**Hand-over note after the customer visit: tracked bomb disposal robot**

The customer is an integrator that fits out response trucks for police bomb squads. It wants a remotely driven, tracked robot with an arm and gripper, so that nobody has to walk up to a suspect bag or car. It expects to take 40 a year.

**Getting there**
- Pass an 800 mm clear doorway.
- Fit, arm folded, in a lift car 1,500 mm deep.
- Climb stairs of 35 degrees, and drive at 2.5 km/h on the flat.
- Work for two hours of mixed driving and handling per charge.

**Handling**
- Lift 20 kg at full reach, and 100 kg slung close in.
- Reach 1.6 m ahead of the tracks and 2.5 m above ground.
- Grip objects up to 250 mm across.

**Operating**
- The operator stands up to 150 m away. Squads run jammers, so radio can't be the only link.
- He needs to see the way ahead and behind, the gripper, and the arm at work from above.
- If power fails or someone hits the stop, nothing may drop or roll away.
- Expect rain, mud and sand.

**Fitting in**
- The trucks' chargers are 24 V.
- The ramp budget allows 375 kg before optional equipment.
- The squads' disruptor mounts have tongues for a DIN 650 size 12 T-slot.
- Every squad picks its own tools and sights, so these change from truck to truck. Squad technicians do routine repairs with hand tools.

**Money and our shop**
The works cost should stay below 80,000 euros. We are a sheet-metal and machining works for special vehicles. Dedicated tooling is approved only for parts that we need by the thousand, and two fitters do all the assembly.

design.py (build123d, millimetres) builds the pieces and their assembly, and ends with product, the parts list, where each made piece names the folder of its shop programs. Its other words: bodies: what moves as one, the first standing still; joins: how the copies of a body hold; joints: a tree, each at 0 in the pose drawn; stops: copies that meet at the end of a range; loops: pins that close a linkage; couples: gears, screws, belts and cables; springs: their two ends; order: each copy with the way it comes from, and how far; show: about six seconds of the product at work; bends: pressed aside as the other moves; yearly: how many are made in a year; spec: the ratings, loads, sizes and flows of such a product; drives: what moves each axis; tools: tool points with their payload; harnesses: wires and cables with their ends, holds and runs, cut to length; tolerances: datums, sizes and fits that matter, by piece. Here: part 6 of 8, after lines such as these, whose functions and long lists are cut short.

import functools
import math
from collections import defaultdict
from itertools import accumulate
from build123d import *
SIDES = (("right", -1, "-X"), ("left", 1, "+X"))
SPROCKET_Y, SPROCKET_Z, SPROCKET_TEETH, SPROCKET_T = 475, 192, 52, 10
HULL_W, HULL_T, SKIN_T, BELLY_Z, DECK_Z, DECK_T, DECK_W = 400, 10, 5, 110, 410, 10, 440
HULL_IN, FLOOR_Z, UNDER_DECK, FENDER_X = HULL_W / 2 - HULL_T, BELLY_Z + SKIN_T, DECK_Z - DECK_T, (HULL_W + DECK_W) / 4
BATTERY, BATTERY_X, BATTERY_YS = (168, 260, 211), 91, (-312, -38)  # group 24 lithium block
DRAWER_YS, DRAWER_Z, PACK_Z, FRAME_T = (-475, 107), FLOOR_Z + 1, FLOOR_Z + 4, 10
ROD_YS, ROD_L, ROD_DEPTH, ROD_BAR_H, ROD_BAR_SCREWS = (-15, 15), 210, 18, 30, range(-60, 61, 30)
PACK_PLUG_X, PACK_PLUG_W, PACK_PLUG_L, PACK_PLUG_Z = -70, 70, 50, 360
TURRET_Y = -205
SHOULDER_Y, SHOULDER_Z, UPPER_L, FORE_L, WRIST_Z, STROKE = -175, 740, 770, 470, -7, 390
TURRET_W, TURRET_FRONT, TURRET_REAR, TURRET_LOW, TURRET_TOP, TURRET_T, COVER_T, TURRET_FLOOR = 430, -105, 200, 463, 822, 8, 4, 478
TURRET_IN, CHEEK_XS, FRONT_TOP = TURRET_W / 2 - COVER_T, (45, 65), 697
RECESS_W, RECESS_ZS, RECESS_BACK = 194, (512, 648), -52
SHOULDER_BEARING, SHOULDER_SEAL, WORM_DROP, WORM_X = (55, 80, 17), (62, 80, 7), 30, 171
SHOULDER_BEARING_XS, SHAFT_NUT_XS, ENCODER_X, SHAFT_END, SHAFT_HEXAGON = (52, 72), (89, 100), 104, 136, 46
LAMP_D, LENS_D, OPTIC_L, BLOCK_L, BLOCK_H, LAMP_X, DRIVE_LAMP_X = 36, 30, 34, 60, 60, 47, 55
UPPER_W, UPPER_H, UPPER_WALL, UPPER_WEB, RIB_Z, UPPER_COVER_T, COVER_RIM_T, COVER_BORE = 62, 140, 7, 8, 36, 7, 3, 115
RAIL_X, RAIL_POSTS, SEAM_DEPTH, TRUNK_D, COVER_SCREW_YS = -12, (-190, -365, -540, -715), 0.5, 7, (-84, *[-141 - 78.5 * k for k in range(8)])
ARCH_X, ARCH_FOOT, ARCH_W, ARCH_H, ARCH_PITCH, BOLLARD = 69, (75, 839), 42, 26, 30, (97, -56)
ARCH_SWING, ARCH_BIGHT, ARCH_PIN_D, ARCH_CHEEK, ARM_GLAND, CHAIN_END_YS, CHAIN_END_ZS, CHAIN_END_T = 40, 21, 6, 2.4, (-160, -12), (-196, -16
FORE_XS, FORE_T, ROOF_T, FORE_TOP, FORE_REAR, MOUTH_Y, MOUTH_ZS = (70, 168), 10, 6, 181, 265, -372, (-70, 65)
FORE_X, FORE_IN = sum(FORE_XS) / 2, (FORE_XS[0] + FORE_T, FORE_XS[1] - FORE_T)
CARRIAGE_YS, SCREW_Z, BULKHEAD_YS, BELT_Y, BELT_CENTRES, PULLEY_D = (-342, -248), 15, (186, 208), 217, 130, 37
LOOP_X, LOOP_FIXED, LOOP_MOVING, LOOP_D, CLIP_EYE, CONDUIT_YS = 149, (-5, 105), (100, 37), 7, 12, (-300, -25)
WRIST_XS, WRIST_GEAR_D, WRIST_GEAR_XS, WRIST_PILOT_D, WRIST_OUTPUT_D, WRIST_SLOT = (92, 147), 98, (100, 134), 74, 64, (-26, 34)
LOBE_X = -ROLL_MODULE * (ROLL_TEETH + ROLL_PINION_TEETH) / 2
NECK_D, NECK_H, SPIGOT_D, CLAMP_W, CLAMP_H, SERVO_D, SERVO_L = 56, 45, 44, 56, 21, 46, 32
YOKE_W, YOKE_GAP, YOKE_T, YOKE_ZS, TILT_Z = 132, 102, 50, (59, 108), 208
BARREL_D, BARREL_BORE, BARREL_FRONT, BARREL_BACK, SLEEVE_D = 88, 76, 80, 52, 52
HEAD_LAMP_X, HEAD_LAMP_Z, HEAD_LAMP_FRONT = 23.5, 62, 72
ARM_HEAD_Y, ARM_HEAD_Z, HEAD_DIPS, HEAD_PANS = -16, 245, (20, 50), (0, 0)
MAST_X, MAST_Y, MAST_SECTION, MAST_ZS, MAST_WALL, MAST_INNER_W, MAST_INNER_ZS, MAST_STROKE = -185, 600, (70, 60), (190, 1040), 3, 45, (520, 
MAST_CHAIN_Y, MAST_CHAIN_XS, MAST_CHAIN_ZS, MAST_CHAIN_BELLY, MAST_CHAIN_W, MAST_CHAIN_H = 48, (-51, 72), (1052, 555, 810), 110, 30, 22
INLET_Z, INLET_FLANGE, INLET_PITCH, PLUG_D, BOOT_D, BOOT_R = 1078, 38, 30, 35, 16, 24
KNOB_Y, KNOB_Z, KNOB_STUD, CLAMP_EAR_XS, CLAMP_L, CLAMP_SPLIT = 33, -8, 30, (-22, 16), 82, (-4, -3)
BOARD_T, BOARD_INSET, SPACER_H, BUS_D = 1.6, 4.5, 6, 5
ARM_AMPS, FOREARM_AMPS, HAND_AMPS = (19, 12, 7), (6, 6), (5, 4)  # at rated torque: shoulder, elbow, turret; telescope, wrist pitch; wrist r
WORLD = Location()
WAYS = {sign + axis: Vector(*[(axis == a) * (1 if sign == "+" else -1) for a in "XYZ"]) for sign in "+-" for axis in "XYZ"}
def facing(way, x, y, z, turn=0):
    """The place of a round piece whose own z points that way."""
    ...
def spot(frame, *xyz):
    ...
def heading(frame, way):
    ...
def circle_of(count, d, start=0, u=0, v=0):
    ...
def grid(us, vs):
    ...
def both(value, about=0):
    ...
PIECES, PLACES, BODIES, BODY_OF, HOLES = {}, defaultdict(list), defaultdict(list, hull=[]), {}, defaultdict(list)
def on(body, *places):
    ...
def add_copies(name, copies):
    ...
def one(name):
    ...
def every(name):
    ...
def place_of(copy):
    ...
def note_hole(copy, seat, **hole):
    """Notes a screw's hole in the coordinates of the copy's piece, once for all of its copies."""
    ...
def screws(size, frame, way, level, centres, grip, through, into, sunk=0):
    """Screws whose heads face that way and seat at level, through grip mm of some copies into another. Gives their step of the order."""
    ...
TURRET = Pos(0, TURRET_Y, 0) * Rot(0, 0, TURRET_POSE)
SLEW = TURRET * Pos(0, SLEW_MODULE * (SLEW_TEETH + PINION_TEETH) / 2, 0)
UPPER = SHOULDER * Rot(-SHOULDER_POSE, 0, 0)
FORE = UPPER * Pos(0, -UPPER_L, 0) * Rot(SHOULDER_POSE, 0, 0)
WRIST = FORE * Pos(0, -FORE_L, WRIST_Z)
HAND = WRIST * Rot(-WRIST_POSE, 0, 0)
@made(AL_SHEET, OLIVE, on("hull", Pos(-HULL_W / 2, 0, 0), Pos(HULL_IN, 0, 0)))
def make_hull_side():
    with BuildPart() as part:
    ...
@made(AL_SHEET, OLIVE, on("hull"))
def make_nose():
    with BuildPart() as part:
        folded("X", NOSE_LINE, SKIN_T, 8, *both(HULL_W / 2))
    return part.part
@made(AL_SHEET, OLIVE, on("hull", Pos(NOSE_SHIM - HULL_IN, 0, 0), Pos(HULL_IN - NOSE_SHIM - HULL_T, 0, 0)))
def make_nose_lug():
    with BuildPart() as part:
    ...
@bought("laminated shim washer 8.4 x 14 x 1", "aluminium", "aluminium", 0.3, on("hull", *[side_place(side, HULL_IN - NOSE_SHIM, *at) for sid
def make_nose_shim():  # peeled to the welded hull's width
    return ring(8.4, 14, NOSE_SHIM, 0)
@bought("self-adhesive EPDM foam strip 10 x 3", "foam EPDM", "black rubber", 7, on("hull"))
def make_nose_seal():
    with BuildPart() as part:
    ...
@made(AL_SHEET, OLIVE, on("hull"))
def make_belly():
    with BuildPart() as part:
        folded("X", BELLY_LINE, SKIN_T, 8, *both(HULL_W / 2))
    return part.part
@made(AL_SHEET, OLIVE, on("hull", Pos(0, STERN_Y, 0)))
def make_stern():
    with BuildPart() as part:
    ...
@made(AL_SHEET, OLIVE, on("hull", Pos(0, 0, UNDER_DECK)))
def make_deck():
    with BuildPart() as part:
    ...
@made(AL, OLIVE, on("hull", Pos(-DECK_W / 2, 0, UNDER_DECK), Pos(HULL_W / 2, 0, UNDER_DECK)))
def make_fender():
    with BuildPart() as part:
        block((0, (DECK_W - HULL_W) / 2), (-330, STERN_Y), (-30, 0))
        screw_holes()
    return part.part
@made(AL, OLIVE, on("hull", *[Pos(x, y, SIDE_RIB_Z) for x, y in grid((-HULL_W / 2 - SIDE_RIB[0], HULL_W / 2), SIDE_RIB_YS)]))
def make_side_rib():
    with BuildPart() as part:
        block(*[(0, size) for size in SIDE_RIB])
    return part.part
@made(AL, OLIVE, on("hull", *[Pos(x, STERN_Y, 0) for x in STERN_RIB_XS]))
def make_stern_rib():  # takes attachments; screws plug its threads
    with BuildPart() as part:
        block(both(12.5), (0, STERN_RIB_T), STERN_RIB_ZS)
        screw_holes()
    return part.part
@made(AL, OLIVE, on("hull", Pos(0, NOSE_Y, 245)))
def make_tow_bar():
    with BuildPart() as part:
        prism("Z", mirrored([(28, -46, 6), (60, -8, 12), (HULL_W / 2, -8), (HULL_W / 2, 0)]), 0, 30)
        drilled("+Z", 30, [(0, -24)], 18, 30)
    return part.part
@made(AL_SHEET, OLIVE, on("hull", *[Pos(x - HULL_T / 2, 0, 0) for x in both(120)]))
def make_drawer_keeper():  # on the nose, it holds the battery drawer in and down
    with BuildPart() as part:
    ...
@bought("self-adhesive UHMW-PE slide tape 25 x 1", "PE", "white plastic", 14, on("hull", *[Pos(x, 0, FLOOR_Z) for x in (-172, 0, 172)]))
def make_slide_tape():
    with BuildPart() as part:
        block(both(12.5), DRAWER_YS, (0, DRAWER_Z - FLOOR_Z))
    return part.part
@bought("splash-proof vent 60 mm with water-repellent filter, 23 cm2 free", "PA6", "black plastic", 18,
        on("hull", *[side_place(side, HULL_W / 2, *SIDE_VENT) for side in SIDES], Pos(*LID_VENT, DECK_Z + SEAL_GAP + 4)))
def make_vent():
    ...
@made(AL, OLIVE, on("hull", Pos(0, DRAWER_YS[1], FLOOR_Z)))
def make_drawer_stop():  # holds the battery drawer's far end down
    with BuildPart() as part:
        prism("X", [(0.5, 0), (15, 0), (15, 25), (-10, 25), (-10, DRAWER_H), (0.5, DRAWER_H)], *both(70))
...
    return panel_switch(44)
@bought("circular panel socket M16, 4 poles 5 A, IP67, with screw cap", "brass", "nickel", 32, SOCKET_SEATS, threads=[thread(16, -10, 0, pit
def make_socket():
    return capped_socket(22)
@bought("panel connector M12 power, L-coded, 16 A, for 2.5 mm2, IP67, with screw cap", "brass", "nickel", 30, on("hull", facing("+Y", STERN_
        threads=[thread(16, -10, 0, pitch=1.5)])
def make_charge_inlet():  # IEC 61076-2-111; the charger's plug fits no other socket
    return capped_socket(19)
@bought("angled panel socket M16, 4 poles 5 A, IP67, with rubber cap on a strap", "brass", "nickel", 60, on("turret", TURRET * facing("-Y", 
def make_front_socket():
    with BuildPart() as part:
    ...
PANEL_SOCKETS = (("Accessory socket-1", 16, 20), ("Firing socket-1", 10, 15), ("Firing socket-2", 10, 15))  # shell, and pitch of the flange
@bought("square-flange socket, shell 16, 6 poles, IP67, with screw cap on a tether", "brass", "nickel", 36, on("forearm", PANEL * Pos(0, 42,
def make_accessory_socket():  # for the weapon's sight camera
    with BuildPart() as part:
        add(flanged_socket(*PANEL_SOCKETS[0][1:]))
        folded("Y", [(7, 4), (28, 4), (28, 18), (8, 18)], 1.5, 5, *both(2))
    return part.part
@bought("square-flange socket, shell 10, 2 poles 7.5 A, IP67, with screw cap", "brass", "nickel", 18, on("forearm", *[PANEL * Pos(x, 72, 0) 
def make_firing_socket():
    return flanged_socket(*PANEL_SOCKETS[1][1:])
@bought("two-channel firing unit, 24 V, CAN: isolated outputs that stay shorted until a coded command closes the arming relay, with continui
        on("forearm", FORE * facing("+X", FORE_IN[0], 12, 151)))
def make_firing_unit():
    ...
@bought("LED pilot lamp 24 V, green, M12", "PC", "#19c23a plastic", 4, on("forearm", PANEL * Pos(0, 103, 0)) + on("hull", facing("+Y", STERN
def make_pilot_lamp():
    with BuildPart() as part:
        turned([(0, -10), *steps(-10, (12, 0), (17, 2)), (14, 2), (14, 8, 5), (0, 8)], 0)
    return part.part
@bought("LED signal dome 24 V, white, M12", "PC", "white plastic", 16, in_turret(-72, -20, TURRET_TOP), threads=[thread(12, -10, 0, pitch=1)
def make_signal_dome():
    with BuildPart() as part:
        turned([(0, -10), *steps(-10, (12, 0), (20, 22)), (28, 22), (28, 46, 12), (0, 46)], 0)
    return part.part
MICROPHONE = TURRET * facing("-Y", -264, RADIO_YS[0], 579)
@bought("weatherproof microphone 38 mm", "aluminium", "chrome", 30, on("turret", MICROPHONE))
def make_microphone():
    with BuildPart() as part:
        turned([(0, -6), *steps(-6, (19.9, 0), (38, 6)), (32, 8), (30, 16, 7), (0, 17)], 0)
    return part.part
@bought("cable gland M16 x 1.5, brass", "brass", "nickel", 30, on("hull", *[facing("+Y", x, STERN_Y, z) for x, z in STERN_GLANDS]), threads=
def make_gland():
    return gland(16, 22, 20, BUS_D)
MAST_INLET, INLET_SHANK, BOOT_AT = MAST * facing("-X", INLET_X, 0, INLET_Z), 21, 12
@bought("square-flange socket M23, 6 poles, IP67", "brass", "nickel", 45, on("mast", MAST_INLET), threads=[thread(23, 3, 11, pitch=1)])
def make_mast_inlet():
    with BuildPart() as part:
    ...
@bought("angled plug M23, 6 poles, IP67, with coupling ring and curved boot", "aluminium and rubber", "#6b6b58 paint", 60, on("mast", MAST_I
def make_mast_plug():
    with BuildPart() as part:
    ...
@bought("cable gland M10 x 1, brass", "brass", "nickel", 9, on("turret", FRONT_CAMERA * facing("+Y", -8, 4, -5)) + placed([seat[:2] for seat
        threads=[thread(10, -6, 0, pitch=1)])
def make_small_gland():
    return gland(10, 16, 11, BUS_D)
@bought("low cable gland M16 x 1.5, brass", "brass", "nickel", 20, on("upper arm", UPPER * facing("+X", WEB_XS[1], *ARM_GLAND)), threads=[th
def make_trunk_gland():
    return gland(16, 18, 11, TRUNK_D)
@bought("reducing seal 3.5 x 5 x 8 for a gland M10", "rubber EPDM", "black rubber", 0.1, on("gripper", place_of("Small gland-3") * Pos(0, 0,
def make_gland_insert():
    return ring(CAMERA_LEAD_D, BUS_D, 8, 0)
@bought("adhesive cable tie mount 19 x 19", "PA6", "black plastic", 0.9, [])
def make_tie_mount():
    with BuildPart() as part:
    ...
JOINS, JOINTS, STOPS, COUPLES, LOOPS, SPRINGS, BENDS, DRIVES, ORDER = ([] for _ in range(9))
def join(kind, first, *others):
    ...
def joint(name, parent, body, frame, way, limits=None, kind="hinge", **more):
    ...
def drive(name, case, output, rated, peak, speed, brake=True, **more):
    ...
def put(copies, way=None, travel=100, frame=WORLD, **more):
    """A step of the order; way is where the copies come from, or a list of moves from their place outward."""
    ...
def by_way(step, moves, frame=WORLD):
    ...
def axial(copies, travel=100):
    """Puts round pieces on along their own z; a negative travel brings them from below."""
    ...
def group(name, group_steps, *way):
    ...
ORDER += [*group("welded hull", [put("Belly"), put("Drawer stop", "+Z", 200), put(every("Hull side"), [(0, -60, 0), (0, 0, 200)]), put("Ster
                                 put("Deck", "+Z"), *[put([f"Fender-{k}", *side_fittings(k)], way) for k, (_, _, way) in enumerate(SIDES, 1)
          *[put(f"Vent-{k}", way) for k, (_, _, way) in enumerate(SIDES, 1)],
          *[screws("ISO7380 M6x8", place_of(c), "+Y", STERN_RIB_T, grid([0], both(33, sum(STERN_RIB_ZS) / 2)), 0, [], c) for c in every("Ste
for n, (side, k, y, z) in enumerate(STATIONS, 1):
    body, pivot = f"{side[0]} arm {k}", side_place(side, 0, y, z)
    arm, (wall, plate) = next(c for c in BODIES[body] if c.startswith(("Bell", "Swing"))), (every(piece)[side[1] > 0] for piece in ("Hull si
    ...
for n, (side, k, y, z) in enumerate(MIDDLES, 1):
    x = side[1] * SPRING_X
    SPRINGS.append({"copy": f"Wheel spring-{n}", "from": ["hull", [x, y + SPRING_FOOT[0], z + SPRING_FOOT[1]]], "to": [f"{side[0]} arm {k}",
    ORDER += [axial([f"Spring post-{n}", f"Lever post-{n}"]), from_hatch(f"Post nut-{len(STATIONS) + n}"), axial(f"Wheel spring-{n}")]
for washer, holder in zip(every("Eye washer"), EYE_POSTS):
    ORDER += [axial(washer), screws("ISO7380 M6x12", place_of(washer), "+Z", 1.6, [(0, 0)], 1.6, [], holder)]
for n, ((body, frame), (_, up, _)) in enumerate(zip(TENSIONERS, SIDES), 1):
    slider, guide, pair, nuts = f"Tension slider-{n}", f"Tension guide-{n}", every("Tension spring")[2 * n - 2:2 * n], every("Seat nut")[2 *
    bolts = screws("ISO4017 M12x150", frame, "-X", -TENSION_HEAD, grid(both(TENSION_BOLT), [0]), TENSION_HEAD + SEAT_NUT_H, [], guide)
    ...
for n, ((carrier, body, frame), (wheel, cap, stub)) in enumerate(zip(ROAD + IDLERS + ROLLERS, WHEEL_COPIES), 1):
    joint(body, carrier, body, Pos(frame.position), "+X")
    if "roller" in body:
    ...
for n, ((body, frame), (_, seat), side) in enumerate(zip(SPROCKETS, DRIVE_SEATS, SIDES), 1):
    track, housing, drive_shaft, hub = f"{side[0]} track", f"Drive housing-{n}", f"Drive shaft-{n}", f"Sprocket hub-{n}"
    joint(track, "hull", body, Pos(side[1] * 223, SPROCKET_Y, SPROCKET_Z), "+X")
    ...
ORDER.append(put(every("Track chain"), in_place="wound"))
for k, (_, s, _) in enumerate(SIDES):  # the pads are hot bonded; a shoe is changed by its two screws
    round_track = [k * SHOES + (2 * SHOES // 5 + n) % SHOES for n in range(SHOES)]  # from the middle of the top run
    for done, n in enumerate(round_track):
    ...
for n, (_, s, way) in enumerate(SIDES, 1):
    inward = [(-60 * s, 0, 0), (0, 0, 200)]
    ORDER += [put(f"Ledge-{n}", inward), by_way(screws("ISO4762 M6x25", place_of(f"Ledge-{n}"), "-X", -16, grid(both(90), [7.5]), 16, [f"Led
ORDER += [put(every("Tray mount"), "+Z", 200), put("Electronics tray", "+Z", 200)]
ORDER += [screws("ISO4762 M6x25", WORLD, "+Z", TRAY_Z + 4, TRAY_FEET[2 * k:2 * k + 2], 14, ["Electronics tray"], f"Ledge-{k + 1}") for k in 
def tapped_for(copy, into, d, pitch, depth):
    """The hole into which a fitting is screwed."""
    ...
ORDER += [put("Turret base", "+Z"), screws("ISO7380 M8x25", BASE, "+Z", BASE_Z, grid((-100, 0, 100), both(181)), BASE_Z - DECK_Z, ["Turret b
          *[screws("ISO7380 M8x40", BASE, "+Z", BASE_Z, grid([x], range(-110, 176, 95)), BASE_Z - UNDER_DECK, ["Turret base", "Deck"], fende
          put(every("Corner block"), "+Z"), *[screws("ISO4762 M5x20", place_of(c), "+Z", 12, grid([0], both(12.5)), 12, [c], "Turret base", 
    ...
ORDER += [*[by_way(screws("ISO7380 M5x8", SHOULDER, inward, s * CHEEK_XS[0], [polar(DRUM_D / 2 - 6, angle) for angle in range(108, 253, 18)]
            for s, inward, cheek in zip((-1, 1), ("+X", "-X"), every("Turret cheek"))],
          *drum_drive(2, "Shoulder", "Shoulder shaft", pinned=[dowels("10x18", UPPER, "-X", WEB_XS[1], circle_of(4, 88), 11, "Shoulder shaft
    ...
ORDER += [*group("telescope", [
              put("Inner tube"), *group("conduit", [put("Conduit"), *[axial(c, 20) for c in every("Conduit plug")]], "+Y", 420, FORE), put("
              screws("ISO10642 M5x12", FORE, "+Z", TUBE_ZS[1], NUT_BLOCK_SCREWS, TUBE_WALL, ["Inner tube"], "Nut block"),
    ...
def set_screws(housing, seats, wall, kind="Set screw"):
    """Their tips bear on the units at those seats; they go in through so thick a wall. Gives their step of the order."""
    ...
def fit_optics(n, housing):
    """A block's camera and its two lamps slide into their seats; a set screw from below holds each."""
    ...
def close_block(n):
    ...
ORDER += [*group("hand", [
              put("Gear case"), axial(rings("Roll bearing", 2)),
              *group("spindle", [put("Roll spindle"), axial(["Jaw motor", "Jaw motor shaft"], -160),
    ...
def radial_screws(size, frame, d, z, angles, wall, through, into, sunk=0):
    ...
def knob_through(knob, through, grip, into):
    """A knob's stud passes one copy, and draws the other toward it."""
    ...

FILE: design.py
def head(n):
    """Joints, joins and steps of one pan-tilt head."""
    (name, body, frame), (yoke_body, yoke), (camera_body, barrel) = HEADS[n - 1], YOKES[n - 1], BARRELS[n - 1]
    neck, foot, arms, tube, cap, saddle = (f"{piece}-{n}" for piece in ("Neck", "Yoke foot", "Yoke", "Barrel", "Barrel cap", "Lamp saddle"))
    pan, tilt = ([f"Head servo-{k}", f"Head servo output-{k}"] for k in (n, n + 2))
    joint(f"{name} pan", body, yoke_body, frame * PAN_SEAT, "+Z", both(180, -HEAD_PANS[n - 1]))
    joint(f"{name} tilt", yoke_body, camera_body, barrel, "-X", both(90, HEAD_DIPS[n - 1]))
    drive(f"{name} pan", *pan, 3, 4, 40, brake=False)  # the servos lock themselves
    drive(f"{name} tilt", *tilt, 3, 4, 40, brake=False)
    join("glue", tube, f"Servo sleeve-{n}", f"Trunnion sleeve-{n}")
    for k in (2 * n - 1, 2 * n):
        join("weld", saddle, f"Lamp tube-{k}")
    join("press", f"Trunnion sleeve-{n}", f"Trunnion bush-{n}")
    join("press", arms, f"Trunnion-{n}")
    return [axial(pan), *radial_screws("ISO7380 M3x10", frame, NECK_D, 18, (-30, 90, 210), 5, neck, pan[0]),
            axial(foot), screws("ISO4762 M3x16", yoke, "+Z", YOKE_ZS[0] - 2, circle_of(3, 22), 10, [foot], pan[1], 2),
            axial(arms), screws("ISO7380 M4x12", yoke, "-Z", YOKE_ZS[0] - 3, grid(both(50), [-18]) + grid(both(50), [18]), 3, [foot], arms),
            *group(f"{name} barrel", [put(tube), axial([f"Zoom camera-{n}", f"Zoom window-{n}"], -160), set_screws(tube, [barrel * facing("-Z", 0, 22 - BARREL_FRONT, -22)], BARREL_D / 2 - 23.5, "Long set screw"),
                                      axial(f"Servo sleeve-{n}"), axial(tilt), *radial_screws("ISO7380 M3x6", barrel * TILT_SEAT, SLEEVE_D - 0.1, -6, (90, 270), 2.95, f"Servo sleeve-{n}", tilt[0]),
                                      axial(f"Trunnion sleeve-{n}"), axial(f"Trunnion bush-{n}"),
                                      *group(f"{name} lamps", [put(saddle), axial(every("Lamp tube")[2 * n - 2:2 * n])], "+Z", 40, barrel),
                                      by_way(screws("ISO4762 M3x14", barrel, "+Z", BARREL_D / 2 + 8, grid([0], (-7, -23)), 8, [saddle], tube), [(0, 0, 50)], barrel),
                                      *[step for k in (2 * n - 1, 2 * n) for step in (
                                          axial([f"Lamp-{6 + k}", f"Lamp glass-{6 + k}"]),
                                          screws("ISO4762 M3x40", place_of(f"Lamp tube-{k}"), "-Z", 0, [(0, 10)], HEAD_LAMP_FRONT - OPTIC_L - 2, [f"Lamp tube-{k}"], f"Lamp-{6 + k}"))]], "+Z", 150),
            axial(f"Trunnion-{n}"), screws("ISO4762 M3x12", yoke, "-X", -YOKE_GAP / 2 - 5, circle_of(3, 22, 0, 0, TILT_Z), 5, [arms], tilt[1])]


def head_covers(n):
    cap, tube, arms = f"Barrel cap-{n}", f"Barrel-{n}", f"Yoke-{n}"
    return [axial(cap), *radial_screws("ISO7380 M3x10", place_of(cap), BARREL_D, -6, (30, 150, 270), 6, tube, cap),
            *[step for cover in (f"Yoke cover-{2 * n - 1}", f"Yoke cover-{2 * n}") for step in (
                put(cover, "+X", 30, place_of(cover)), screws("ISO7380 M3x8", place_of(cover), "+X", 2, [(0, 64.5), (0, TILT_Z + 20.5)], 2, [cover], arms))]]


ORDER += [put("Head mount", "+Z"), screws("ISO4762 M5x20", place_of("Head mount"), "+Z", 14, grid(both(16), [36]), 14, ["Head mount"], "Forearm roof", 25),
          screws("ISO7380 M5x10", place_of("Head mount"), "+Z", 5, grid(both(16), [243]), 5, ["Head mount"], "Forearm roof"),
          axial("Head clamp"), screws("ISO4762 M4x25", NECKS[0][1], "+Z", -4.5, grid(both(22), both(22)), CLAMP_H - 4.5, ["Head clamp"], "Head mount", 4.5),
          axial("Neck-1"), tapped_for("Black knob", "Head clamp", 6, 1, 7), screws("ISO4762 M4x6", NECKS[0][1], "-X", -CLAMP_W / 2, [(0, -CLAMP_H / 2)], 0, [], "Head clamp")]
ARM_HEAD_STEPS = head(1)  # these wait for the forearm's wiring
joint("mast", "hull", "mast", MAST * Pos(0, 0, MAST_ZS[1]), "+Z", (0, MAST_STROKE), "slide")
drive("mast", "Mast actuator", "Mast actuator rod", 300, 400, 25, brake=False)  # held by its self-locking screw
join("weld", "Mast tube", "Mast bracket", "Mast collar", "Chain bracket")
join("weld", "Mast inner tube", "Mast top", "Chain lifter")
for grommet, plate in zip(every("Grommet"), ("Mast tube", "Chain bracket")):
    join("press", plate, grommet)
join("clamp", "Neck-2", "Mast clamp", "Clamp cap")
join("press", "Foot pin", "Mast tube", "Mast actuator")
join("press", "Rod pin", "Mast inner tube", "Mast actuator rod")
ORDER += [*group("mast post", [put("Mast tube"), put("Mast collar", "-Z", 300), put("Mast bracket", "-Y"), put("Chain bracket", "+X")], "+Y"),
          *[by_way(step, [(0, -60, 0), (40, 0, 0), (0, 0, 200)]) for step in (
              put("Mast backing"), screws("ISO4762 M8x25", place_of("Mast backing"), "-Y", -8, grid((6, 25), (300, 380)), 8 + SKIN_T, ["Mast backing", "Stern"], "Mast bracket"))],
          *group("mast slide", [put("Mast inner tube"), put("Mast top", "+Z"), put("Chain lifter", "-X"), put("Mast guide", "-Z", 600), put("Mast slider", "-Z"),
                                *radial_screws("ISO4762 M3x8", MAST, MAST_INNER_W + 10, MAST_INNER_ZS[0] + 15, (0, 180), 5, "Mast slider", "Mast inner tube", 4.5 - MAST_PLAY),
                                put(["Mast actuator", "Mast actuator rod"], "-Z", 600), axial("Rod pin", -100)], "+Z", 900),
          axial("Foot pin"), *radial_screws("ISO7380 M3x10", MAST, MAST_SECTION[0], MAST_ZS[1] - 12, (0, 180), MAST_WALL, "Mast tube", "Mast guide"),
          *[axial(c, 15) for c in every("Grommet")], put(["Mast cable chain", "Mast chain end"], "+Y"),
          screws("ISO4762 M4x14", MAST, "-Z", MAST_CHAIN_ZS[2] - 6, grid(both(6, MAST_CHAIN_XS[1] - 24), [MAST_CHAIN_Y]), 6, ["Mast cable chain"], "Chain bracket"),
          screws("ISO10642 M4x12", MAST, "-X", INLET_X - 3, grid(both(7, MAST_CHAIN_Y), [INLET_Z - 9]), 3, ["Mast chain end"], "Chain lifter"),
          axial("Mast clamp"), screws("ISO4762 M5x25", NECKS[1][1], "+Z", -5.5, grid([20], both(21)), CLAMP_H - 5.5, ["Mast clamp"], "Mast top", 5.5), axial("Neck-2"), put("Clamp cap", "-X", 40),
          *[knob_through(knob, "Clamp cap", CLAMP_SPLIT[1] - CLAMP_EAR_XS[0], "Mast clamp") for knob in every("Red knob")[:2]], *head(2)]


def mount_board(n, spacers, travel):
    name, size, _, seat, carrier = BOARD_SEATS[n]
    top = board_lift(name) + BOARD_T
    return [axial(spacers, travel), axial(name, travel), by_way(screws(f"ISO4762 M3x{25 if n == 1 else 12}", seat, "+Z", top, board_holes(size), top, [], carrier), [(0, 0, travel)], seat)]


def fit_socket(copy, shell, pitch):
    note_hole("Forearm roof", place_of(copy), d=shell + 0.5, depth=ROOF_T)
    return [axial(copy, 40), screws("ISO4762 M2.5x8", place_of(copy), "+Z", 2, grid(both(pitch / 2), both(pitch / 2)), 2, [copy], "Forearm roof")]


note_hole("Turret hood", place_of("Trunk grommet"), d=12, depth=TURRET_T)
join("press", "Turret hood", "Trunk grommet")
note_hole("Radio cover", MICROPHONE, d=20, depth=2)
join("glue", "Radio cover", "Microphone")
FROM_STERN = [(0, -40, 0), (0, 0, 150)]
# With the nose and the two catches off, the batteries slide out as one drawer. It plugs itself in as it goes home, and no lead is undone.
join("glue", "Deck lid", "Vent-3")
ORDER += [put(every("Slide tape"), [(0, 0, 5), (0, -700, 0)]), put("Pack socket", [(0, 80, 0), (0, 0, 150)]),
          by_way(screws("ISO4762 M4x60", PACK_PLUG, "-Z", PACK_PLUG_Z - 10, grid(both(29), [10]), UNDER_DECK - PACK_PLUG_Z + 10, ["Pack socket"], "Deck", 4), [(0, 0, -70), (0, -600, 0)]),
          *group("battery drawer", [put("Battery frame"), put("Drawer floor", "-Z"),
                                    screws("ISO10642 M4x10", WORLD, "-Z", DRAWER_Z, grid(both(HULL_IN - 7), (-400, -175, 50)), PACK_Z - DRAWER_Z, ["Drawer floor"], "Battery frame"),
                                    put(every("Rod bar"), "+Z"),
                                    *[screws("ISO10642 M4x25", Pos(0, y, 0), "-Z", DRAWER_Z, grid([0], ROD_BAR_SCREWS), PACK_Z + FRAME_T - DRAWER_Z, ["Drawer floor", "Battery frame"], bar) for y, bar in zip(BATTERY_YS, every("Rod bar"))],
                                    *[put(copies, "+Z", 300) for copies in (every("Battery rod"), every("Battery"), "Battery clamp-1")],
                                    *group("rear clamp", [put("Battery clamp-2"), put("Pack plug", "+Z"),
                                                          screws("ISO10642 M5x16", PACK_PLUG, "-Z", CLAMP_TOP - 8, grid(both(25), [-PACK_PLUG_L / 2]), 8, ["Battery clamp-2"], "Pack plug")], "+Z", 300),
                                    put(every("Battery nut"), "+Z"), put(every("Pole fuse"), "+Z"), put(every("Pole cap"), "+Z")], "-Y", 800),
          *[step for k, s, inward in ((1, -1, "+X"), (2, 1, "-X")) for step in (
              put(f"Drawer catch-{k}", [(-5 * s, 0, 0), (0, -250, 0)]),
              by_way(screws("ISO4762 M6x16", WORLD, inward, s * CATCH_X, [CATCH_SCREW], CATCH_T, [f"Drawer catch-{k}"], f"Pivot plate-{k}"), [(-30 * s, 0, 0), (0, -250, 0)]))]]
ORDER += [put([*every("Traction driver"), "Power box"], "+Z", 200),
          *[by_way(screws("ISO4762 M4x8", place_of(c), "+Z", 4, [(-dx, -30), (dx, 30)], 4, [c], "Electronics tray"), [(0, 0, 200)]) for c, dx in (("Traction driver-1", 49), ("Traction driver-2", 49), ("Power box", 56))],
          *mount_board(0, every("Spacer")[:4], 200), axial(["Stop button", "Isolator handle"]), put(["Stop contacts", "Isolator"], FROM_STERN),
          axial(["Charge inlet", "Pilot lamp-2", "Socket-1", *every("Gland")]), tapped_for("Front socket", "Turret front", 16, 1.5, TURRET_T),
          axial("Mast inlet", 40), screws("ISO7380 M3x10", MAST_INLET, "+Z", 2, grid(both(INLET_PITCH / 2), both(INLET_PITCH / 2)), 2, ["Mast inlet"], "Chain lifter"), axial("Mast plug", 40),
          *group("recess", [put("Camera recess"), tapped_for("Small gland-1", "Camera recess", 10, 1, 4)], [(0, 2, 0), (-350, 0, 0)], 0, TURRET),
          screws("ISO7380 M4x16", TURRET, "-Y", TURRET_FRONT, grid(both(RECESS_W / 2 + 5), (550, 590)), TURRET_T, ["Turret front"], "Camera recess"),
          *group("front camera", [put("Drive camera block"), *fit_optics(1, "Drive camera block"),
                                  screws("ISO7380 M3x6", FRONT_CAMERA, "-Y", -BLOCK_L, BEZEL_SCREWS, 0, [], "Drive camera block")], [(0, -70, 0), (-400, 0, 0)], 0, TURRET),
          by_way(screws("ISO7380 M4x12", FRONT_CAMERA, "+Y", 4, grid(both(78), [16]), 4, ["Camera recess"], "Drive camera block"), [(0, 25, 0), (0, 0, 300)], TURRET),
          *[by_way(step, [(0, 0, 35), (200, 0, 0)], TURRET) for step in mount_board(1, every("Long spacer"), 40)], *mount_board(2, every("Spacer")[4:8], 120),
          *[step for socket in PANEL_SOCKETS for step in fit_socket(*socket)], tapped_for("Pilot lamp", "Forearm roof", 12, 1, ROOF_T),
          axial("Firing unit"), screws("ISO4762 M3x8", place_of("Firing unit"), "+Z", 3, grid(both(30), [0]), 3, ["Firing unit"], "Forearm side"),
          *group("hood", [put("Turret hood"), put("Turret trough", "-Z"), *[put(c, "+X", 20, place_of(c)) for c in every("Trough seal")],
                          *[tapped_for(c, "Turret hood", d, pitch, TURRET_T) for c, d, pitch in (("Socket-3", 16, 1.5), ("Signal dome", 12, 1), ("Small gland-4", 10, 1))],
                          axial(["Trunk grommet", "Chain bollard", "Hood bar"]), screws("ISO7380 M4x20", place_of("Chain bollard"), "+Z", 12, [(0, 0)], 12, [], "Turret hood"),
                          screws("ISO7380 M4x16", place_of("Hood bar"), "+Z", 10, grid((38, 50), [0]), 10, ["Hood bar"], "Turret hood"),
                          *group("rear camera", [put("Camera block-1"), *fit_optics(2, "Camera block-1"), put("Rear camera stand", "-Z", 40, REAR_CAMERA),
                                                 screws("ISO4762 M4x12", REAR_CAMERA, "-Z", -BLOCK_H / 2 - 7, grid(both(8), [-18]), 7, ["Rear camera stand"], "Camera block-1", 16)], "+Z"),
                          screws("ISO4762 M5x16", REAR_STAND, "-Z", -TURRET_T, grid(both(26), [4]), TURRET_T, ["Turret hood"], "Rear camera stand")], [(0, 20, 20), (0, 0, 400)], 0, TURRET),
          put("Arm cable anchor", "+X", 40, UPPER), put("Shoulder chain end", "+X", 40, UPPER), put("Shoulder chain foot", "+Z"),
          screws("ISO10642 M4x25", UPPER, "+X", CHAIN_END_XS[1], grid(both(10, sum(CHAIN_END_YS) / 2), [-RIB_Z]), CHAIN_END_XS[1] - WEB_XS[1], ["Shoulder chain end", "Arm cable anchor"], "Upper arm"),
          screws("ISO7380 M4x10", TURRET, "+Z", TURRET_TOP + 3, grid([ARCH_X + ARCH_W / 2 + 8], both(8, ARCH_FOOT[0])), 3, ["Shoulder chain foot"], "Turret hood"),
          *[put(link, in_place="opened") for link in every("Shoulder cable chain")],  # each link's cheeks spring over the pins of the last
          *close_block(1)]


# --- Wiring

# Supply: two strings of two 12.8 V 100 Ah lithium blocks (16 mm2, an 80 A fuse on each plus pole), the drawer's connector, the isolator (25 mm2) and the 125 A main fuse of the power box.
#   VM feeds all that moves or fires. It lies behind the contactor, whose coil the stop button breaks: 70 A to each traction driver (10 mm2 silicone, good for 75 A),
#   7.5 A to the main board for mast, mast head, reel winder and stern sockets, and 40 A to the arm board (2 x AWG12); the controllers hold the sum of their shunts to that.
#   From there 25 A go along the arm trunk (3 x AWG16 each way, on 20 A contacts), for all four outer motors at rated load, and 12 A on to the hand (2 x AWG20 each way).
#   +24V, 7.5 A, is always on for controllers, radio and fixed cameras. Each outlet, and each board's brake rail, has a fuse of its own.
# Track motors with brakes and encoders: traction drivers. Turret, shoulder, elbow: arm board J3 to J5, encoders J6 to J8; the turret's multi-turn encoder, which tells which way the trunk is wound, J15.
# Telescope and wrist pitch: forearm board. Wrist roll, and jaws through the slip ring: hand board.
# Video: each camera has its own twisted pair. The forearm board switches gripper, arm head or sight onto the trunk; the arm board switches arm, front or rear to the radio's first input; the mast camera has the second, and the radio's line output feeds the reel.
# Head servos and mast actuator have their own CAN drivers; each camera switches its two lamps.
HARNESSES = []
# Free lengths from each end or hold to the next, run by run
FREE_LENGTHS = {
    "Battery link right": [135], "Battery minus right": [390], "Battery plus right": [130], "Traction supply right": [210], "Track motor right": [225],
    "Battery link left": [135], "Battery minus left": [440], "Battery plus left": [135], "Traction supply left": [140], "Track motor left": [225],
    "Pack lead": [235], "Isolator": [310], "Logic supply": [90], "Stop": [205, 155], "Traction CAN": [130, 105], "Charger": [250, 195], "Stern sockets": [215, 205, 85, 100],
    "Reel": [225, 190, 220], "Mast actuator": [185, 230, 145], "Mast": [140, 315, 175, 340, 220, 860],
    "Turret trunk": [235, 235, 505, 180, 215], "Shoulder motor": [300], "Elbow motor": [525], "Slew motor": [260], "Shoulder encoder": [130, 335], "Elbow encoder": [130, 605], "Slew encoder": [215], "Slew turn counter": [360],
    "Front camera": [33, 345], "Rear camera": [33, 110, 655], "Radio bus": [140, 130, 270, 235, 80, 270], "Front socket": [170], "Loudspeaker": [115], "Microphone": [82], "Rod aerial": [90], "Whip aerial": [190],
    "Arm trunk": [190, 215, 145, 68, *[3 * ARCH_PITCH] * 8, 62, 110, 150, 180, 180, 345, 130, 110], "Telescope motor": [60], "Telescope": [265, 260, 395, 135, 269, 175, 160, 215, 50], "Roll motor": [95], "Slip ring": [95, 96], "Jaw motor": [78], "Gripper camera": [196, 57, 37],
    "Front lamp 1": [66], "Front lamp 2": [66], "Rear lamp 1": [58], "Rear lamp 2": [58], "Gripper lamp 1": [58], "Gripper lamp 2": [58],
    "Arm head feed": [175, 165], "Arm head": [220, 145], "Arm camera": [56], "Arm head lamp 1": [74], "Arm head lamp 2": [74],
    "Mast head feed": [115], "Mast head": [220, 145], "Mast camera": [56], "Mast head lamp 1": [74], "Mast head lamp 2": [74],
    "Forearm panel": [155, 85, 85], "Firing supply": [120], "Firing line 1": [85], "Firing line 2": [85]}


def end(copy, by, frame, at, out, row, **more):
    return {"on": one(copy), "by": by, "at": spot(frame, *at), "out": heading(frame, out), "row": heading(frame, row), "fitted_in_place": by.startswith("JST"), **more}


def back_of(copy, z, by="solder", x=0, y=0):
    return end(copy, by, place_of(copy), (x, y, z), "-Z", "+X", **{"solder": {"pitch": 1.6}, "lead": {"pitch": 1}}.get(by, {}))


def plug(board, ref, **more):
    return {"board": one(board), "ref": ref, "fitted_in_place": True, "keyed": "by a numbered sleeve and its length", **more}


def heavy_plug(board, ref, gauge=18):
    return plug(board, ref, amps={18: 8.5, 20: 7}[gauge])  # Molex 43030 contacts


def fork(frame, at, along):
    return {"at": spot(frame, *at), "along": heading(frame, along)}


def gripped(copy, frame=None, at=(0, 0, 5), along="+Z"):
    return {"by": one(copy), **fork(frame or place_of(copy), at, along)}


def tied(copy, frame, at, face, along, bundle, way_in=None):
    """Bonds a tie mount to the copy's face, and ties a bundle of that diameter to it."""
    seat = frame * Location(Plane(at, x_dir=WAYS[along], z_dir=WAYS[face]))
    mount, = add_copies("Tie mount", on(BODY_OF[one(copy)], seat))
    join("glue", copy, mount)
    ORDER.append(put(mount, way_in or face, 200, frame))
    return {"tie": mount, **fork(seat, (0, 0, 4.5 + bundle / 2), "+X")}


def past(frame, *points):
    return [spot(frame, *p) for p in points]


def wires(a, b, cores, first_a=1, first_b=1):
    return [[net, f"{a}.{first_a + k}", f"{b}.{first_b + k}", wire, amps] for k, (net, wire, amps) in enumerate(cores)]


def signals(*videos, wire="AWG26 PTFE"):
    pairs = [("CANH", "yellow"), ("CANL", "green"), *[core for video in videos for core in ((f"{video}_P", "white"), (f"{video}_N", "blue"))]]
    return [(net, f"{wire} {colour}", 0.05) for net, colour in pairs]


def bus(rail, *videos, size="AWG26", amps=1):
    return supply(f"{size} PTFE", amps, rail) + signals(*videos)


def cable(kind, d, a, b, cores, first=1):
    return {"kind": kind, "d": d, "from": a, "to": b, "cores": [[net, str(k), str(k), wire.split()[-1], amps] for k, (net, wire, amps) in enumerate(cores, first)]}


def bus_cable(a, b, cores):
    return [cable(f"{len(cores)}x0.14 twisted-pair chain cable, black PUR", BUS_D, a, b, cores)]


def supply(size, amps, net="VM"):
    return [(net, f"{size} red", amps), ("GND", f"{size} black", amps)]


def motor(n, size, amps, brake):
    coil = [("VM_BRAKE", f"{brake} orange", 0.4), (f"BRAKE{n}", f"{brake} grey", 0.4)]
    return [(f"M{n}_B", f"{size} blue", amps), *coil, (f"M{n}_A", f"{size} brown", amps)]


def encoder(n):
    return [(net, f"AWG26 PTFE {colour}", 0.1) for net, colour in (("+5V", "red"), ("GND", "black"), ("CLOCK", "violet"), (f"DATA{n}", "white"))]


def harness(name, ends, holds, runs, loose=(), cables=(), after=None):
    lengths = iter(FREE_LENGTHS.get(name, ()))
    for via in (run["via"] if isinstance(run, dict) else run for run in runs):
        via[:-1] = [item for station in via[:-1] for item in ([station, next(lengths, 0)] if isinstance(station, str) else [station])]
    HARNESSES.append({"name": name, "after": one(after) if after else ORDER[-1]["put"][0], "ends": ends, "holds": holds, "runs": runs, "wires": list(loose), "cables": list(cables)})


def covered(cover, *via):
    return {"via": list(via), "cover": cover}


def terminal(copy, x, y, pitch=10):
    return end(copy, "ferrule", place_of(copy), (x, y, 50 if copy == "Power box" else 38), "+Z", "+X", pitch=pitch)


def pole(battery, plus):
    return end(f"Pole fuse-{battery // 2}" if plus and battery % 2 == 0 else f"Battery-{battery}", "ring M6", pole_seat(battery, plus), (0, 0, 0), "+X", "+Z")


def pack_terminal(x, y, out):
    return end("Pack plug", "ferrule", PACK_PLUG, (x, y, PACK_PLUG_Z), out, "+Z")


# --- Wiring of the hull

for n, (name, s, way) in enumerate(SIDES, 1):
    front, rear, x, driver = 2 * n - 1, 2 * n, s * BATTERY_X + BATTERY_POLES[0][0], f"Traction driver-{n}"
    harness(f"Battery link {name}", {"a": pole(front, 1), "b": pole(rear, 0)}, {}, [["a", [x + 55, sum(BATTERY_YS) / 2, 341], "b"]], [[f"MID{n}", "a.1", "b.1", "16 mm2 silicone black", 60]], after="Pole fuse")
    harness(f"Battery minus {name}", {"a": pole(front, 0), "plug": pack_terminal(12 + 10 * s, -PACK_PLUG_L, "-Y")}, {},
            [["a", [x + 60, -375, 344], [x / 2 + 15, -270, 344], [PACK_PLUG_X + 20 + 20 * s, -170, 346], "plug"]], [["GND", "a.1", "plug.1", "16 mm2 silicone black", 60]], after="Pole fuse")
    harness(f"Battery plus {name}", {"a": pole(rear, 1), "plug": pack_terminal(s * PACK_PLUG_W / 2, -24 + 12 * s, way)}, {},
            [["a", [x - 15, -5, 358], "plug"]], [["BATT", "a.1", "plug.1", "16 mm2 silicone red", 60]], after="Pole fuse")
    harness(f"Traction supply {name}", {"box": terminal("Power box", 28 * n - 62, 28), "driver": terminal(driver, -20 * s, -34)}, {}, [["box", [15 + 62 * s, 245, 375], "driver"]], wires("box", "driver", supply("10 mm2 silicone", 49)))
    harness(f"Track motor {name}", {"driver": terminal(driver, 0, 34, 8), "motor": end(f"Track motor-{n}", "lead", WORLD, (s * 112, 425, SPROCKET_Z + 48), "+Z", "+X")}, {},
            [covered("ties", "driver", [s * 103, 392, 372], [s * 112, 425, 310], "motor")], wires("driver", "motor", motor(n, "10 mm2 silicone", 49, "AWG20") + encoder(n)))
harness("Pack lead", {"socket": end("Pack socket", "ferrule", PACK_PLUG, (0, 28, PACK_PLUG_Z), "+Y", "+X", pitch=14), "box": terminal("Power box", -25, -30, 14)}, {},
        [["socket", [-55, 85, 365], [10, 135, 380], "box"]], wires("socket", "box", supply("25 mm2 silicone", 120, "BATT")))
harness("Isolator", {"box": terminal("Power box", 30, 28, 14), "switch": end("Isolator", "ferrule", ISOLATOR_SEAT, (0, 0, -48), "-Z", "+X", pitch=14)}, {},
        [["box", [135, 250, 380], [152, 400, 364], "switch"]], [["BATT", "box.1", "switch.1", "25 mm2 silicone red", 120], ["MAIN", "box.2", "switch.2", "25 mm2 silicone red", 120]])
harness("Logic supply", {"main": heavy_plug("Main board", "J1"), "box": end("Power box", "Micro-Fit 2x4", place_of("Power box"), (-50, 5, 38), "-X", "+Y", amps=8.5)}, {}, [["main", [-25, 180, 330], "box"]],
        wires("main", "box", [(net, f"AWG18 PTFE {colour}", amps) for net, colour, amps in (
            ("+24V_IN", "red", 2), ("VM", "brown", 4), ("COIL_A", "orange", 0.4), ("+24V_IN", "red", 2), ("GND", "black", 3), ("GND", "black", 3), ("COIL_B", "grey", 0.4), ("GND", "black", 3))]))
harness("Stop", {"main": plug("Main board", "J2"), "stop": end("Stop contacts", "ferrule", STOP_SEAT, (0, 0, -48), "-Z", "+X", pitch=10)}, {"tie": tied("Electronics tray", TRAY, (10, 385, 0), "+Z", "+Y", 2.4)},
        [["main", [-20, 240, 315], [10, 300, 290], "tie", [60, 435, 345], "stop"]], wires("main", "stop", [("+24V", "AWG24 red", 0.4), ("COIL_A", "AWG24 orange", 0.4)]))
harness("Traction CAN", {"main": plug("Main board", "J3"), **{name: end(f"Traction driver-{n}", "JST PH 4", place_of(f"Traction driver-{n}"), (-43 * s, -20, 22), "-X" if s > 0 else "+X", "+Y") for n, (name, s, _) in enumerate(SIDES, 1)}},
        {}, [covered("twisted", "main", [-40, 240, 320], [-25, 285, 308], "right", [0, 306, 308], "left")], wires("main", "right", bus("+24V_TRACTION")) + wires("right", "left", bus("+24V_TRACTION")))
harness("Charger", {"box": terminal("Power box", -38, 0, 6), "socket": {**back_of("Charge inlet", -10), "pitch": 5}}, {"tie": tied("Electronics tray", TRAY, (32, 385, 0), "+Z", "+Y", 4)},
        [["box", [25, 215, 350], [30, 330, 290], "tie", [60, 455, 295], [130, 485, 303], "socket"]], wires("box", "socket", supply("AWG14 PTFE", 10, "CHARGE")))
harness("Stern sockets", {"main": plug("Main board", "J7"), "a": back_of("Socket-2", -10), "b": back_of("Socket-1", -10), "lamp": back_of("Pilot lamp-2", -10, "lead")},
        {"tie": tied("Electronics tray", TRAY, (-10, 385, 0), "+Z", "+Y", 2.6)},
        [covered("twisted", "main", [-55, 240, 315], [-10, 290, 290], "tie", [20, 450, 280], [75, 485, 280], "a", [85, 496, 301], "b", [104, 490, 335], [114, 492, 362], "lamp")],
        wires("main", "a", bus("VM_STERN")) + wires("a", "b", bus("VM_STERN")) + wires("b", "lamp", supply("AWG26 PTFE", 0.02, "VM_STERN")))
ORDER.append(axial("Socket-2"))  # it is soldered outside the hull
harness("Reel", {"main": plug("Main board", "J6"), "reel": end("Fibre reel", "M8 8", WORLD, (-40, 462, 475), "+Y", "+X")}, {"tie": tied("Electronics tray", TRAY, (-30, 385, 0), "+Z", "+Y", BUS_D), "gland": gripped("Gland-2")},
        [["main", [-75, 240, 330], [-30, 310, 292], "tie", [-40, 470, 365], "gland", [-40, 590, 425], [-40, 530, 475], "reel"]], cables=bus_cable("main", "reel", bus("+24V_REEL", "LINE") + supply("AWG26", 1, "VM_REEL")))
harness("Mast actuator", {"main": plug("Main board", "J8"), "lift": end("Mast actuator", "lead", MAST, (18, 0, LIFT_LEAD_Z), "+X", "+Z")},
        {"tie": tied("Electronics tray", TRAY, (-161, 345, 0), "+Z", "+Y", BUS_D), "gland": gripped("Gland-3")},
        [["main", [-125, 240, 335], [-155, 295, 305], "tie", [-150, 400, 305], [-135, 460, 310], [-85, 490, 310], "gland", [-95, 588, 310], "lift"]], cables=bus_cable("main", "lift", bus("VM_LIFT")))

harness("Mast", {"main": plug("Main board", "J5"), "inlet": end("Mast inlet", "M23 6", MAST, (INLET_X - BOOT_AT, MAST_CHAIN_Y, MAST_CHAIN_ZS[0] + 0.5), "-Z", "+Y", drawn="Mast plug-1", fitted_in_place=True)},
        {"tie": tied("Electronics tray", TRAY, (-161, 262, 0), "+Z", "+Y", BUS_D), "gland": gripped("Gland-1"),
         **{f"post {k}": tied("Mast tube", MAST, (MAST_XS[1], -5, z), "+X", "+Z", BUS_D) for k, z in enumerate((490, 820), 1)},
         "fixed": gripped("Grommet-2", MAST, (MAST_CHAIN_XS[1], MAST_CHAIN_Y, MAST_CHAIN_ZS[2] + 4), "-Z")},
        [["main", [-145, 205, 335], [-165, 225, 300], "tie", [-168, 350, 330], [-140, 450, 372], "gland", [-105, 585, 395], [-125, 595, 440], "post 1", "post 2", *past(MAST, (58, 20, 910)), "fixed"],
         {"via": ["fixed", *past(MAST, *[(p.X, MAST_CHAIN_Y, p.Y) for p in chain_way(mast_chain_line(), MAST_CHAIN_H)[-4::-1]]), "inlet"], "chain": True}], cables=bus_cable("main", "inlet", bus("VM_MAST", "MAST")))


# --- Wiring of the turret

harness("Turret trunk", {"box": terminal("Power box", 36, -30, 6), "main": plug("Main board", "J4"), "power": plug("Arm board", "J1"), "bus": plug("Arm board", "J2")},
        {"hull": tied("Deck", WORLD, (22, -12, UNDER_DECK), "-Z", "-Y", 11.6, [(0, 0, -20), (0, 80, 0), (0, 0, 150)]), "turret": tied("Turret cheek-2", TURRET, (55, -28, 656), "-Z", "+X", 11.6, [(0, 0, -10), (200, 0, 0)])},
        [covered("ties", "box", [115, 110, 388], [40, 35, 390], "hull"), covered("twisted", "main", [-45, 135, 355], [10, 35, 385], "hull"),
         ["hull", [15, -90, 378], [3, TURRET_Y + 45, 366], *past(TURRET, (0, 0, 430), (0, 0, 520), (2, -15, 610)), "turret"],
         ["turret", *past(TURRET, (122, 5, 600)), "power"], covered("twisted", "turret", *past(TURRET, (148, -5, 600)), "bus")],
        wires("box", "power", 2 * supply("AWG12 silicone", 20)) + wires("main", "bus", bus("+24V_TURRET", "MAST", "LINE", size="AWG20", amps=3)))


def across(z):
    """From the right of the turret through the cheeks' windows."""
    return past(TURRET, (-75, 158, z), (0, 162, z), (75, 158, z))


for n, name, lead, route in ((1, "Shoulder", end("Shoulder gearbox", "lead", DRUM_SEATS[1], (122 + DRUM_MOTOR_LS[1], WORM_DROP, WORM_X), "+X", "+Z"), past(TURRET, (160, 130, 740), (115, 80, 600))),
                             (2, "Elbow", end("Elbow gearbox", "lead", DRUM_SEATS[0], (122 + DRUM_MOTOR_LS[0], -WORM_DROP, WORM_X), "+X", "+Z"), [*past(TURRET, (-150, 125, 735)), *across(675), *past(TURRET, (106, 118, 600))]),
                             (3, "Slew", end("Slew motor", "lead", SLEW, (0, 31.5, 700), "+Y", "+X"), past(TURRET, (20, 168, 670), (75, 160, 652), (106, 150, 600)))):
    minus, *coil, plus = motor(n, "AWG12 PTFE" if n == 1 else "AWG14 PTFE", ARM_AMPS[n - 1], "AWG16 PTFE")
    harness(f"{name} motor", {"motor": lead, "board": plug("Arm board", f"J{n + 2}")}, {}, [covered("braid", "motor", *route, "board")], wires("motor", "board", [*coil, minus, plus]))
for n, name, s, route in ((1, "Shoulder", 1, past(TURRET, (150, 35, 640))), (2, "Elbow", -1, [*past(TURRET, (-90, 120, 660)), *across(635), *past(TURRET, (175, 122, 570))])):
    seat = DRUM_SEATS[s > 0] * Rot(0, 0, 30 * s)
    harness(f"{name} encoder", {"encoder": end(f"Joint encoder stator-{3 - n}", "lead", seat, (56, 0, ENCODER_X), "+X", "+Y"), "board": plug("Arm board", f"J{n + 5}")},
            {"tie": tied(f"Turret cheek-{3 - n}", TURRET, (s * CHEEK_XS[1], -20, 770), "+X" if s > 0 else "-X", "+Y", 2.2, [(s * 30, 0, 0), (0, 0, -90), (s * 200, 0, 0)])},
            [covered("twisted", "encoder", *past(seat, (92, 0, ENCODER_X)), "tie", *route, "board")], wires("encoder", "board", encoder(n)))
harness("Slew encoder", {"encoder": end("Slew encoder reader", "lead", TURRET, (20, 46, 516), "+X", "+Y"), "board": plug("Arm board", "J8")}, {},
        [covered("twisted", "encoder", *past(TURRET, (75, 15, 525), (160, -5, 535)), "board")], wires("encoder", "board", encoder(3)))
harness("Slew turn counter", {"encoder": end("Slew motor", "lead", SLEW, (0, 28, 750), "+Y", "+X"), "board": plug("Arm board", "J15")}, {},
        [covered("twisted", "encoder", *past(TURRET, (15, 155, 720), (40, 145, 668), (75, 142, 660), (150, 105, 590)), "board")], wires("encoder", "board", bus("+24V", amps=0.1)))


def camera_lead(n, x=0, y=0):
    return back_of(f"Camera-{n}", -OPTIC_L, "lead", x, y)


harness("Front camera", {"camera": camera_lead(1, -8, -5), "board": plug("Arm board", "J10")}, {"gland": gripped("Small gland-1")},
        [["camera", "gland", *past(TURRET, (-12, 5, 580), (10, 40, 570), (100, 35, 575), (180, 58, 560)), "board"]], cables=bus_cable("camera", "board", bus("+24V_FRONT", "FRONT")))
harness("Rear camera", {"camera": camera_lead(2), "board": plug("Arm board", "J11")}, {"back": gripped("Small gland-2"), "hood": gripped("Small gland-4")},
        [["camera", "back", *past(TURRET, (-124, 25, 878)), "hood", *past(TURRET, (-112, 30, 700)), *across(615), *past(TURRET, (175, 142, 575)), "board"]], cables=bus_cable("camera", "board", bus("+24V_REAR", "REAR")))
RADIO = place_of("Radio")
harness("Radio bus", {"board": plug("Arm board", "J12"), "outlet": plug("Arm board", "J14"), "top": back_of("Socket-3", -10), "dome": back_of("Signal dome", -10, "lead"),
                      "radio": end("Radio", "JST PH 10", RADIO, (-20, -5, -60), "-Z", "+Y")},
        {"fork": fork(TURRET, (110, 160, 588), "-X"), "tie": tied("Turret cheek-1", TURRET, (-CHEEK_XS[1], 100, 620), "-X", "-Y", 4)},
        [covered("twisted", "board", *past(TURRET, (175, 165, 560)), "fork"), covered("twisted", "outlet", *past(TURRET, (165, 160, 555)), "fork"),
         covered("twisted", "fork", *across(590)[::-1], "tie", *past(TURRET, (-90, 25, 740)), "top", *past(TURRET, (-82, -3, 785)), "dome"),
         covered("twisted", "tie", *past(TURRET, (-150, 45, 545), (-212, 40, 530)), "radio")],
        wires("board", "radio", bus("+24V", "VIEW", "MAST", "LINE")) + wires("outlet", "top", bus("+24V_OUTLET")) + wires("top", "dome", supply("AWG26 PTFE", 0.1, "+24V_OUTLET")))
harness("Front socket", {"board": plug("Arm board", "J13"), "socket": back_of("Front socket", -10)}, {}, [covered("twisted", "board", *past(TURRET, (170, -30, 580)), "socket")],
        wires("board", "socket", bus("+24V_OUTLET")))
for name, far, near, out, route in (("Loudspeaker", back_of("Loudspeaker", 0), (-20, 17, 60), "+Z", []), ("Microphone", back_of("Microphone", -6), (-30, -45, -45), "-Y", [])):
    harness(name, {"radio": end("Radio", "JST PH 2", RADIO, near, out, "+X"), "unit": far}, {}, [covered("twisted", "radio", *route, "unit")],
            wires("radio", "unit", [(f"{name.upper()}_P", "AWG26 PTFE white", 0.5), (f"{name.upper()}_N", "AWG26 PTFE blue", 0.5)]), after="Whip aerial")
for name, depth, z, route in (("Rod aerial", 10, 45, []), ("Whip aerial", 8, -5, past(TURRET, (-231, -85, 660), (-212, -83, 640), (-192, -55, 640), (-212, -27, 640)))):
    harness(name, {"aerial": back_of(name, -depth, "lead"), "radio": end("Radio", "solder", RADIO, (-25, -45, z), "-Y", "+X")}, {}, [["aerial", *route, "radio"]],
            cables=[{"kind": "coax RG178", "d": 1.8, "from": "aerial", "to": "radio"}], after="Whip aerial")


# --- Wiring of the arm


def fine_bus(a, b, rail, video):
    """The logic's supply, CAN and video on fine-stranded wire; each pair is twisted by itself."""
    return wires(a, b, supply("AWG22 PTFE flex", 1, rail) + signals(video, wire="AWG26 PTFE flex"))


def motor_feed(a, b, net, size, count, amps, firsts):
    """The motors' supply, on so many wires each way; firsts: the first pin of plus and of minus."""
    return [wire for core, first in zip(supply(f"{size} PTFE flex", round(amps / count, 1), net), firsts) for wire in wires(a, b, count * [core], first, first)]


def channel(n, amps):
    return encoder(n) + motor(n, "AWG20 PTFE", amps[n - 1], "AWG26 PTFE")


# Through the elbow's and the wrist's hollow shaft the wires lie loose between two ties and two bushes. On the axis alone they twist by 1450 and 1700 degrees a metre at most, and bear 1710 and 2550
SEPARATORS = {f"link {k}": gripped(f"Shoulder cable chain-{k}", ARCH_LINKS[k - 1][1], (TRUNK_FOOT[0] - ARCH_X, ARCH_PITCH / 2, 0), "+Y") for k in range(2, len(ARCH_LINKS), 3)}
harness("Arm trunk", {"power": plug("Arm board", "J16"), "bus": plug("Arm board", "J9"), "forearm power": plug("Forearm board", "J8"), "forearm bus": plug("Forearm board", "J1")},
        {"fork": fork(TURRET, (105, 95, 690), (-0.3, -0.3, 1)), "foot": gripped("Trunk grommet", None, (0, 0, -3)), "gland": gripped("Trunk gland"), **SEPARATORS,
         "chain end": gripped("Shoulder chain end", UPPER, (TRUNK_FOOT[0], ARCH_END[0] + ARCH_H / 2 + 4, ARCH_END[1]), "+Y"),
         **{f"duct {k}": tied("Upper arm", UPPER, (WEB_XS[0], y, 0), "-X", "-Y", TRUNK_D) for k, y in enumerate((-280, -450, -620), 1)},
         "side": tied("Forearm side", FORE, (FORE_IN[0], 25, 75), "+X", "+Z", TRUNK_D)},
        [covered("ties", "power", *past(TURRET, (135, 125, 600)), "fork"), covered("twisted", "bus", *past(TURRET, (142, 135, 600)), "fork"),
         covered("sleeve", "fork", "foot", *SEPARATORS, "chain end", *past(UPPER, (76, -134, -45), (68, -148, -17)), "gland",
                 *past(UPPER, (2, ARM_GLAND[0] - 25, -14)), "duct 1", "duct 2", "duct 3"),
         ["duct 3", *past(UPPER, (-22, 75 - UPPER_L, 0), (-31, 25 - UPPER_L, 0), (-10, -UPPER_L, 0)), *past(FORE, (50, 0, -3), (78, 4, 10), (86, 18, 45)), "side"],
         ["side", *past(FORE, (105, 38, 106), (136, 62, 84)), "forearm power"], covered("twisted", "side", *past(FORE, (100, 38, 112), (120, 55, 98)), "forearm bus")],
        motor_feed("power", "forearm power", "VM_ARM>VM", "AWG16", 3, sum(FOREARM_AMPS + HAND_AMPS) + 2.7, (4, 1)) + fine_bus("bus", "forearm bus", "+24V_ARM>+24V", "ARM"))  # with four brakes and the head
harness("Telescope motor", {"motor": end("Telescope motor", "lead", FORE, (FORE_X, 62, SCREW_Z + BELT_CENTRES - 23), "-Z", "+Y"), "board": heavy_plug("Forearm board", "J3", 20)}, {},
        [["motor", *past(FORE, (130, 70, 102)), "board"]], wires("motor", "board", channel(1, FOREARM_AMPS)))
harness("Telescope", {"trunk": heavy_plug("Forearm board", "J2", 20), "channel": heavy_plug("Forearm board", "J4", 20), "hand": heavy_plug("Hand board", "J1", 20),
                      "motor": end("Wrist motor", "Micro-Fit 2x4", WRIST, WRIST_SOCKET, "+Y", "+Z", amps=7, fitted_in_place=True, after="@wrist")},
        {**{hold: {**gripped(clip, None, (0, 0, 0), "+Y"), "after": clip} for hold, clip in zip(("fixed", "moving"), every("Loop clip"))},
         "conduit": gripped("Conduit plug-2", None, (0, 0, -3)), "fork": gripped("Conduit plug-1", None, (0, 0, -3)),
         **{name: {**tie, "after": tie["tie"]} for name, tie in (("wrist", tied("Wrist motor", WRIST, (WRIST_GEAR_XS[1], 39, 0), "+X", "-Z", 4.4)), ("housing", tied("Hand housing", HAND, (55, 42, 0), "-X", "+Y", 4.4, [(-10, 0, 0), (0, 150, 0)])))}},
        [covered("ties", "trunk", *past(FORE, (125, 125, 84), (120, 20, 88), (120, -25, 90), (138, -38, 100)), "fixed"), covered("ties", "channel", *past(FORE, (132, 130, 95), (128, 20, 85), (126, -22, 88), (140, -33, 100)), "fixed"),
         covered("braid", "fixed", *past(FORE, (LOOP_X, 185, LOOP_FIXED[1]), (LOOP_X, 219, 71), (LOOP_X, 185, LOOP_MOVING[1])), "moving",
                 *past(FORE, (LOOP_X - 2, 75, LOOP_MOVING[1]), (CONDUIT_AXIS[0], 22, CONDUIT_AXIS[1])), "conduit", "fork"),
         covered("braid", "fork", *past(WRIST, (132, 135, 40), (131, 85, 29), (138, 42, 29)), "motor"), covered("braid", "fork", *past(WRIST, (136, 130, 34), (136, 80, 22), (138, 48, 20)), "wrist"),
         ["wrist", *past(WRIST, (146, 30, -20), (156, 12, -12), (148, 0, 0), (125, 0, 0)), *past(HAND, (62, 0, 0), (44, 12, 0)), "housing", "hand"]],
        fine_bus("trunk", "hand", "+24V", "GRIPPER") + motor_feed("trunk", "hand", "VM_HAND>VM", "AWG20", 2, sum(HAND_AMPS) + 0.8, (7, 9)) + wires("channel", "motor", channel(2, FOREARM_AMPS)),
        after="@conduit")
harness("Roll motor", {"motor": end("Roll motor", "lead", HAND, (LOBE_X + 22, 40, 0), "+X", "+Y"), "board": heavy_plug("Hand board", "J3", 20)}, {}, [["motor", *past(HAND, (-28, 35, 15)), "board"]],
        wires("motor", "board", channel(1, HAND_AMPS)))
JAW_WIRES, GRIPPER_BUS = channel(2, HAND_AMPS), bus("+24V", "GRIPPER")
harness("Slip ring", {"ring": back_of("Slip ring", -42, "lead"), "jaws": plug("Hand board", "J4"), "bus": plug("Hand board", "J5")}, {},
        [["ring", *past(HAND, (12, 56, 18), (28, 48, 22)), "jaws"], ["ring", *past(HAND, (-15, 58, -20)), "bus"]], wires("ring", "bus", GRIPPER_BUS) + wires("ring", "jaws", JAW_WIRES, 7))


def rotor_tags(z):
    return end("Slip ring rotor", "solder", HAND, (0, -2, z), "-Y", "+X", pitch=1.8)


harness("Jaw motor", {"ring": rotor_tags(-3), "motor": back_of("Jaw motor", -112, "lead", 0, -4)}, {},
        [["ring", *past(HAND, (12, -17, -8), (0, -18, -17), (-12, -19, -8)), "motor"]], wires("ring", "motor", JAW_WIRES), after="Slip ring stool")
harness("Gripper camera", {"ring": rotor_tags(3), "camera": camera_lead(3)}, {"seal": gripped("Wire seal", None, (0, 0, 4)), "gland": {**gripped("Gland insert", None, (0, 0, 4)), "after": "Gland insert-1"}},
        [covered("shrink", "ring", *past(HAND, (0, -30, 19), (0, -95, 22.5), (0, -130, 22.7)), "seal", *past(HAND, (0, -147, 58)), "gland", "camera")], wires("ring", "camera", GRIPPER_BUS), after="Slip ring stool")


def lamp_leads(name, camera, back, up, first, routes):
    """Two lamps are plugged into the back of their camera."""
    for k, route in enumerate(routes):
        harness(f"{name} lamp {k + 1}", {"camera": back_of(camera, -back, "JST SH 2", 16 * k - 8, up), "lamp": back_of(f"Lamp-{first + k}", -OPTIC_L, "lead")}, {}, [["camera", *route, "lamp"]],
                wires("camera", "lamp", [("LAMP", "AWG28 PTFE white", 0.15), ("GND", "AWG28 PTFE black", 0.15)]), after=f"Lamp-{first + 1}")


for n, (name, (_, frame, _)) in enumerate(zip(("Front", "Rear", "Gripper"), BLOCKS), 1):
    lamp_leads(name, f"Camera-{n}", OPTIC_L, 3, 2 * n - 1, [past(frame, (x, -10, 6)) for x in both(26)])
# A head comes off without tools: its knobs are slackened, it is lifted out of the clamp, and the plug in its spigot is pulled
HEAD_PLUGS, HEAD_FEEDS = [back_of(f"Head servo-{n}", -SERVO_L, "push-pull 6", 0, -12.5) for n in (1, 2)], [bus("VM_HEAD", "HEAD"), bus("VM_MAST", "MAST")]
harness("Arm head feed", {"source": plug("Forearm board", "J5"), "head": HEAD_PLUGS[0]}, {"roof": tied("Forearm roof", FORE, (136, 42, FORE_TOP - ROOF_T), "-Z", "+X", 2.6, "+X")},
        [covered("twisted", "source", *past(FORE, (112, 70, 66), (112, 42, 125)), "roof", *past(FORE, (150, 22, 158), (140, 4, 136), (FORE_X, ARM_HEAD_Y + 4, 152), (FORE_X, ARM_HEAD_Y, 198)), "head")],
        wires("source", "head", HEAD_FEEDS[0]))
harness("Mast head feed", {"source": back_of("Mast inlet", -INLET_SHANK), "head": HEAD_PLUGS[1]}, {},
        [covered("twisted", "source", *past(MAST, (0, 10, 1068), (10, 4, 1048), (6, -10, 1062), (1, -12, 1090)), "head")], wires("source", "head", HEAD_FEEDS[1]), after="Mast clamp")
ORDER += ARM_HEAD_STEPS
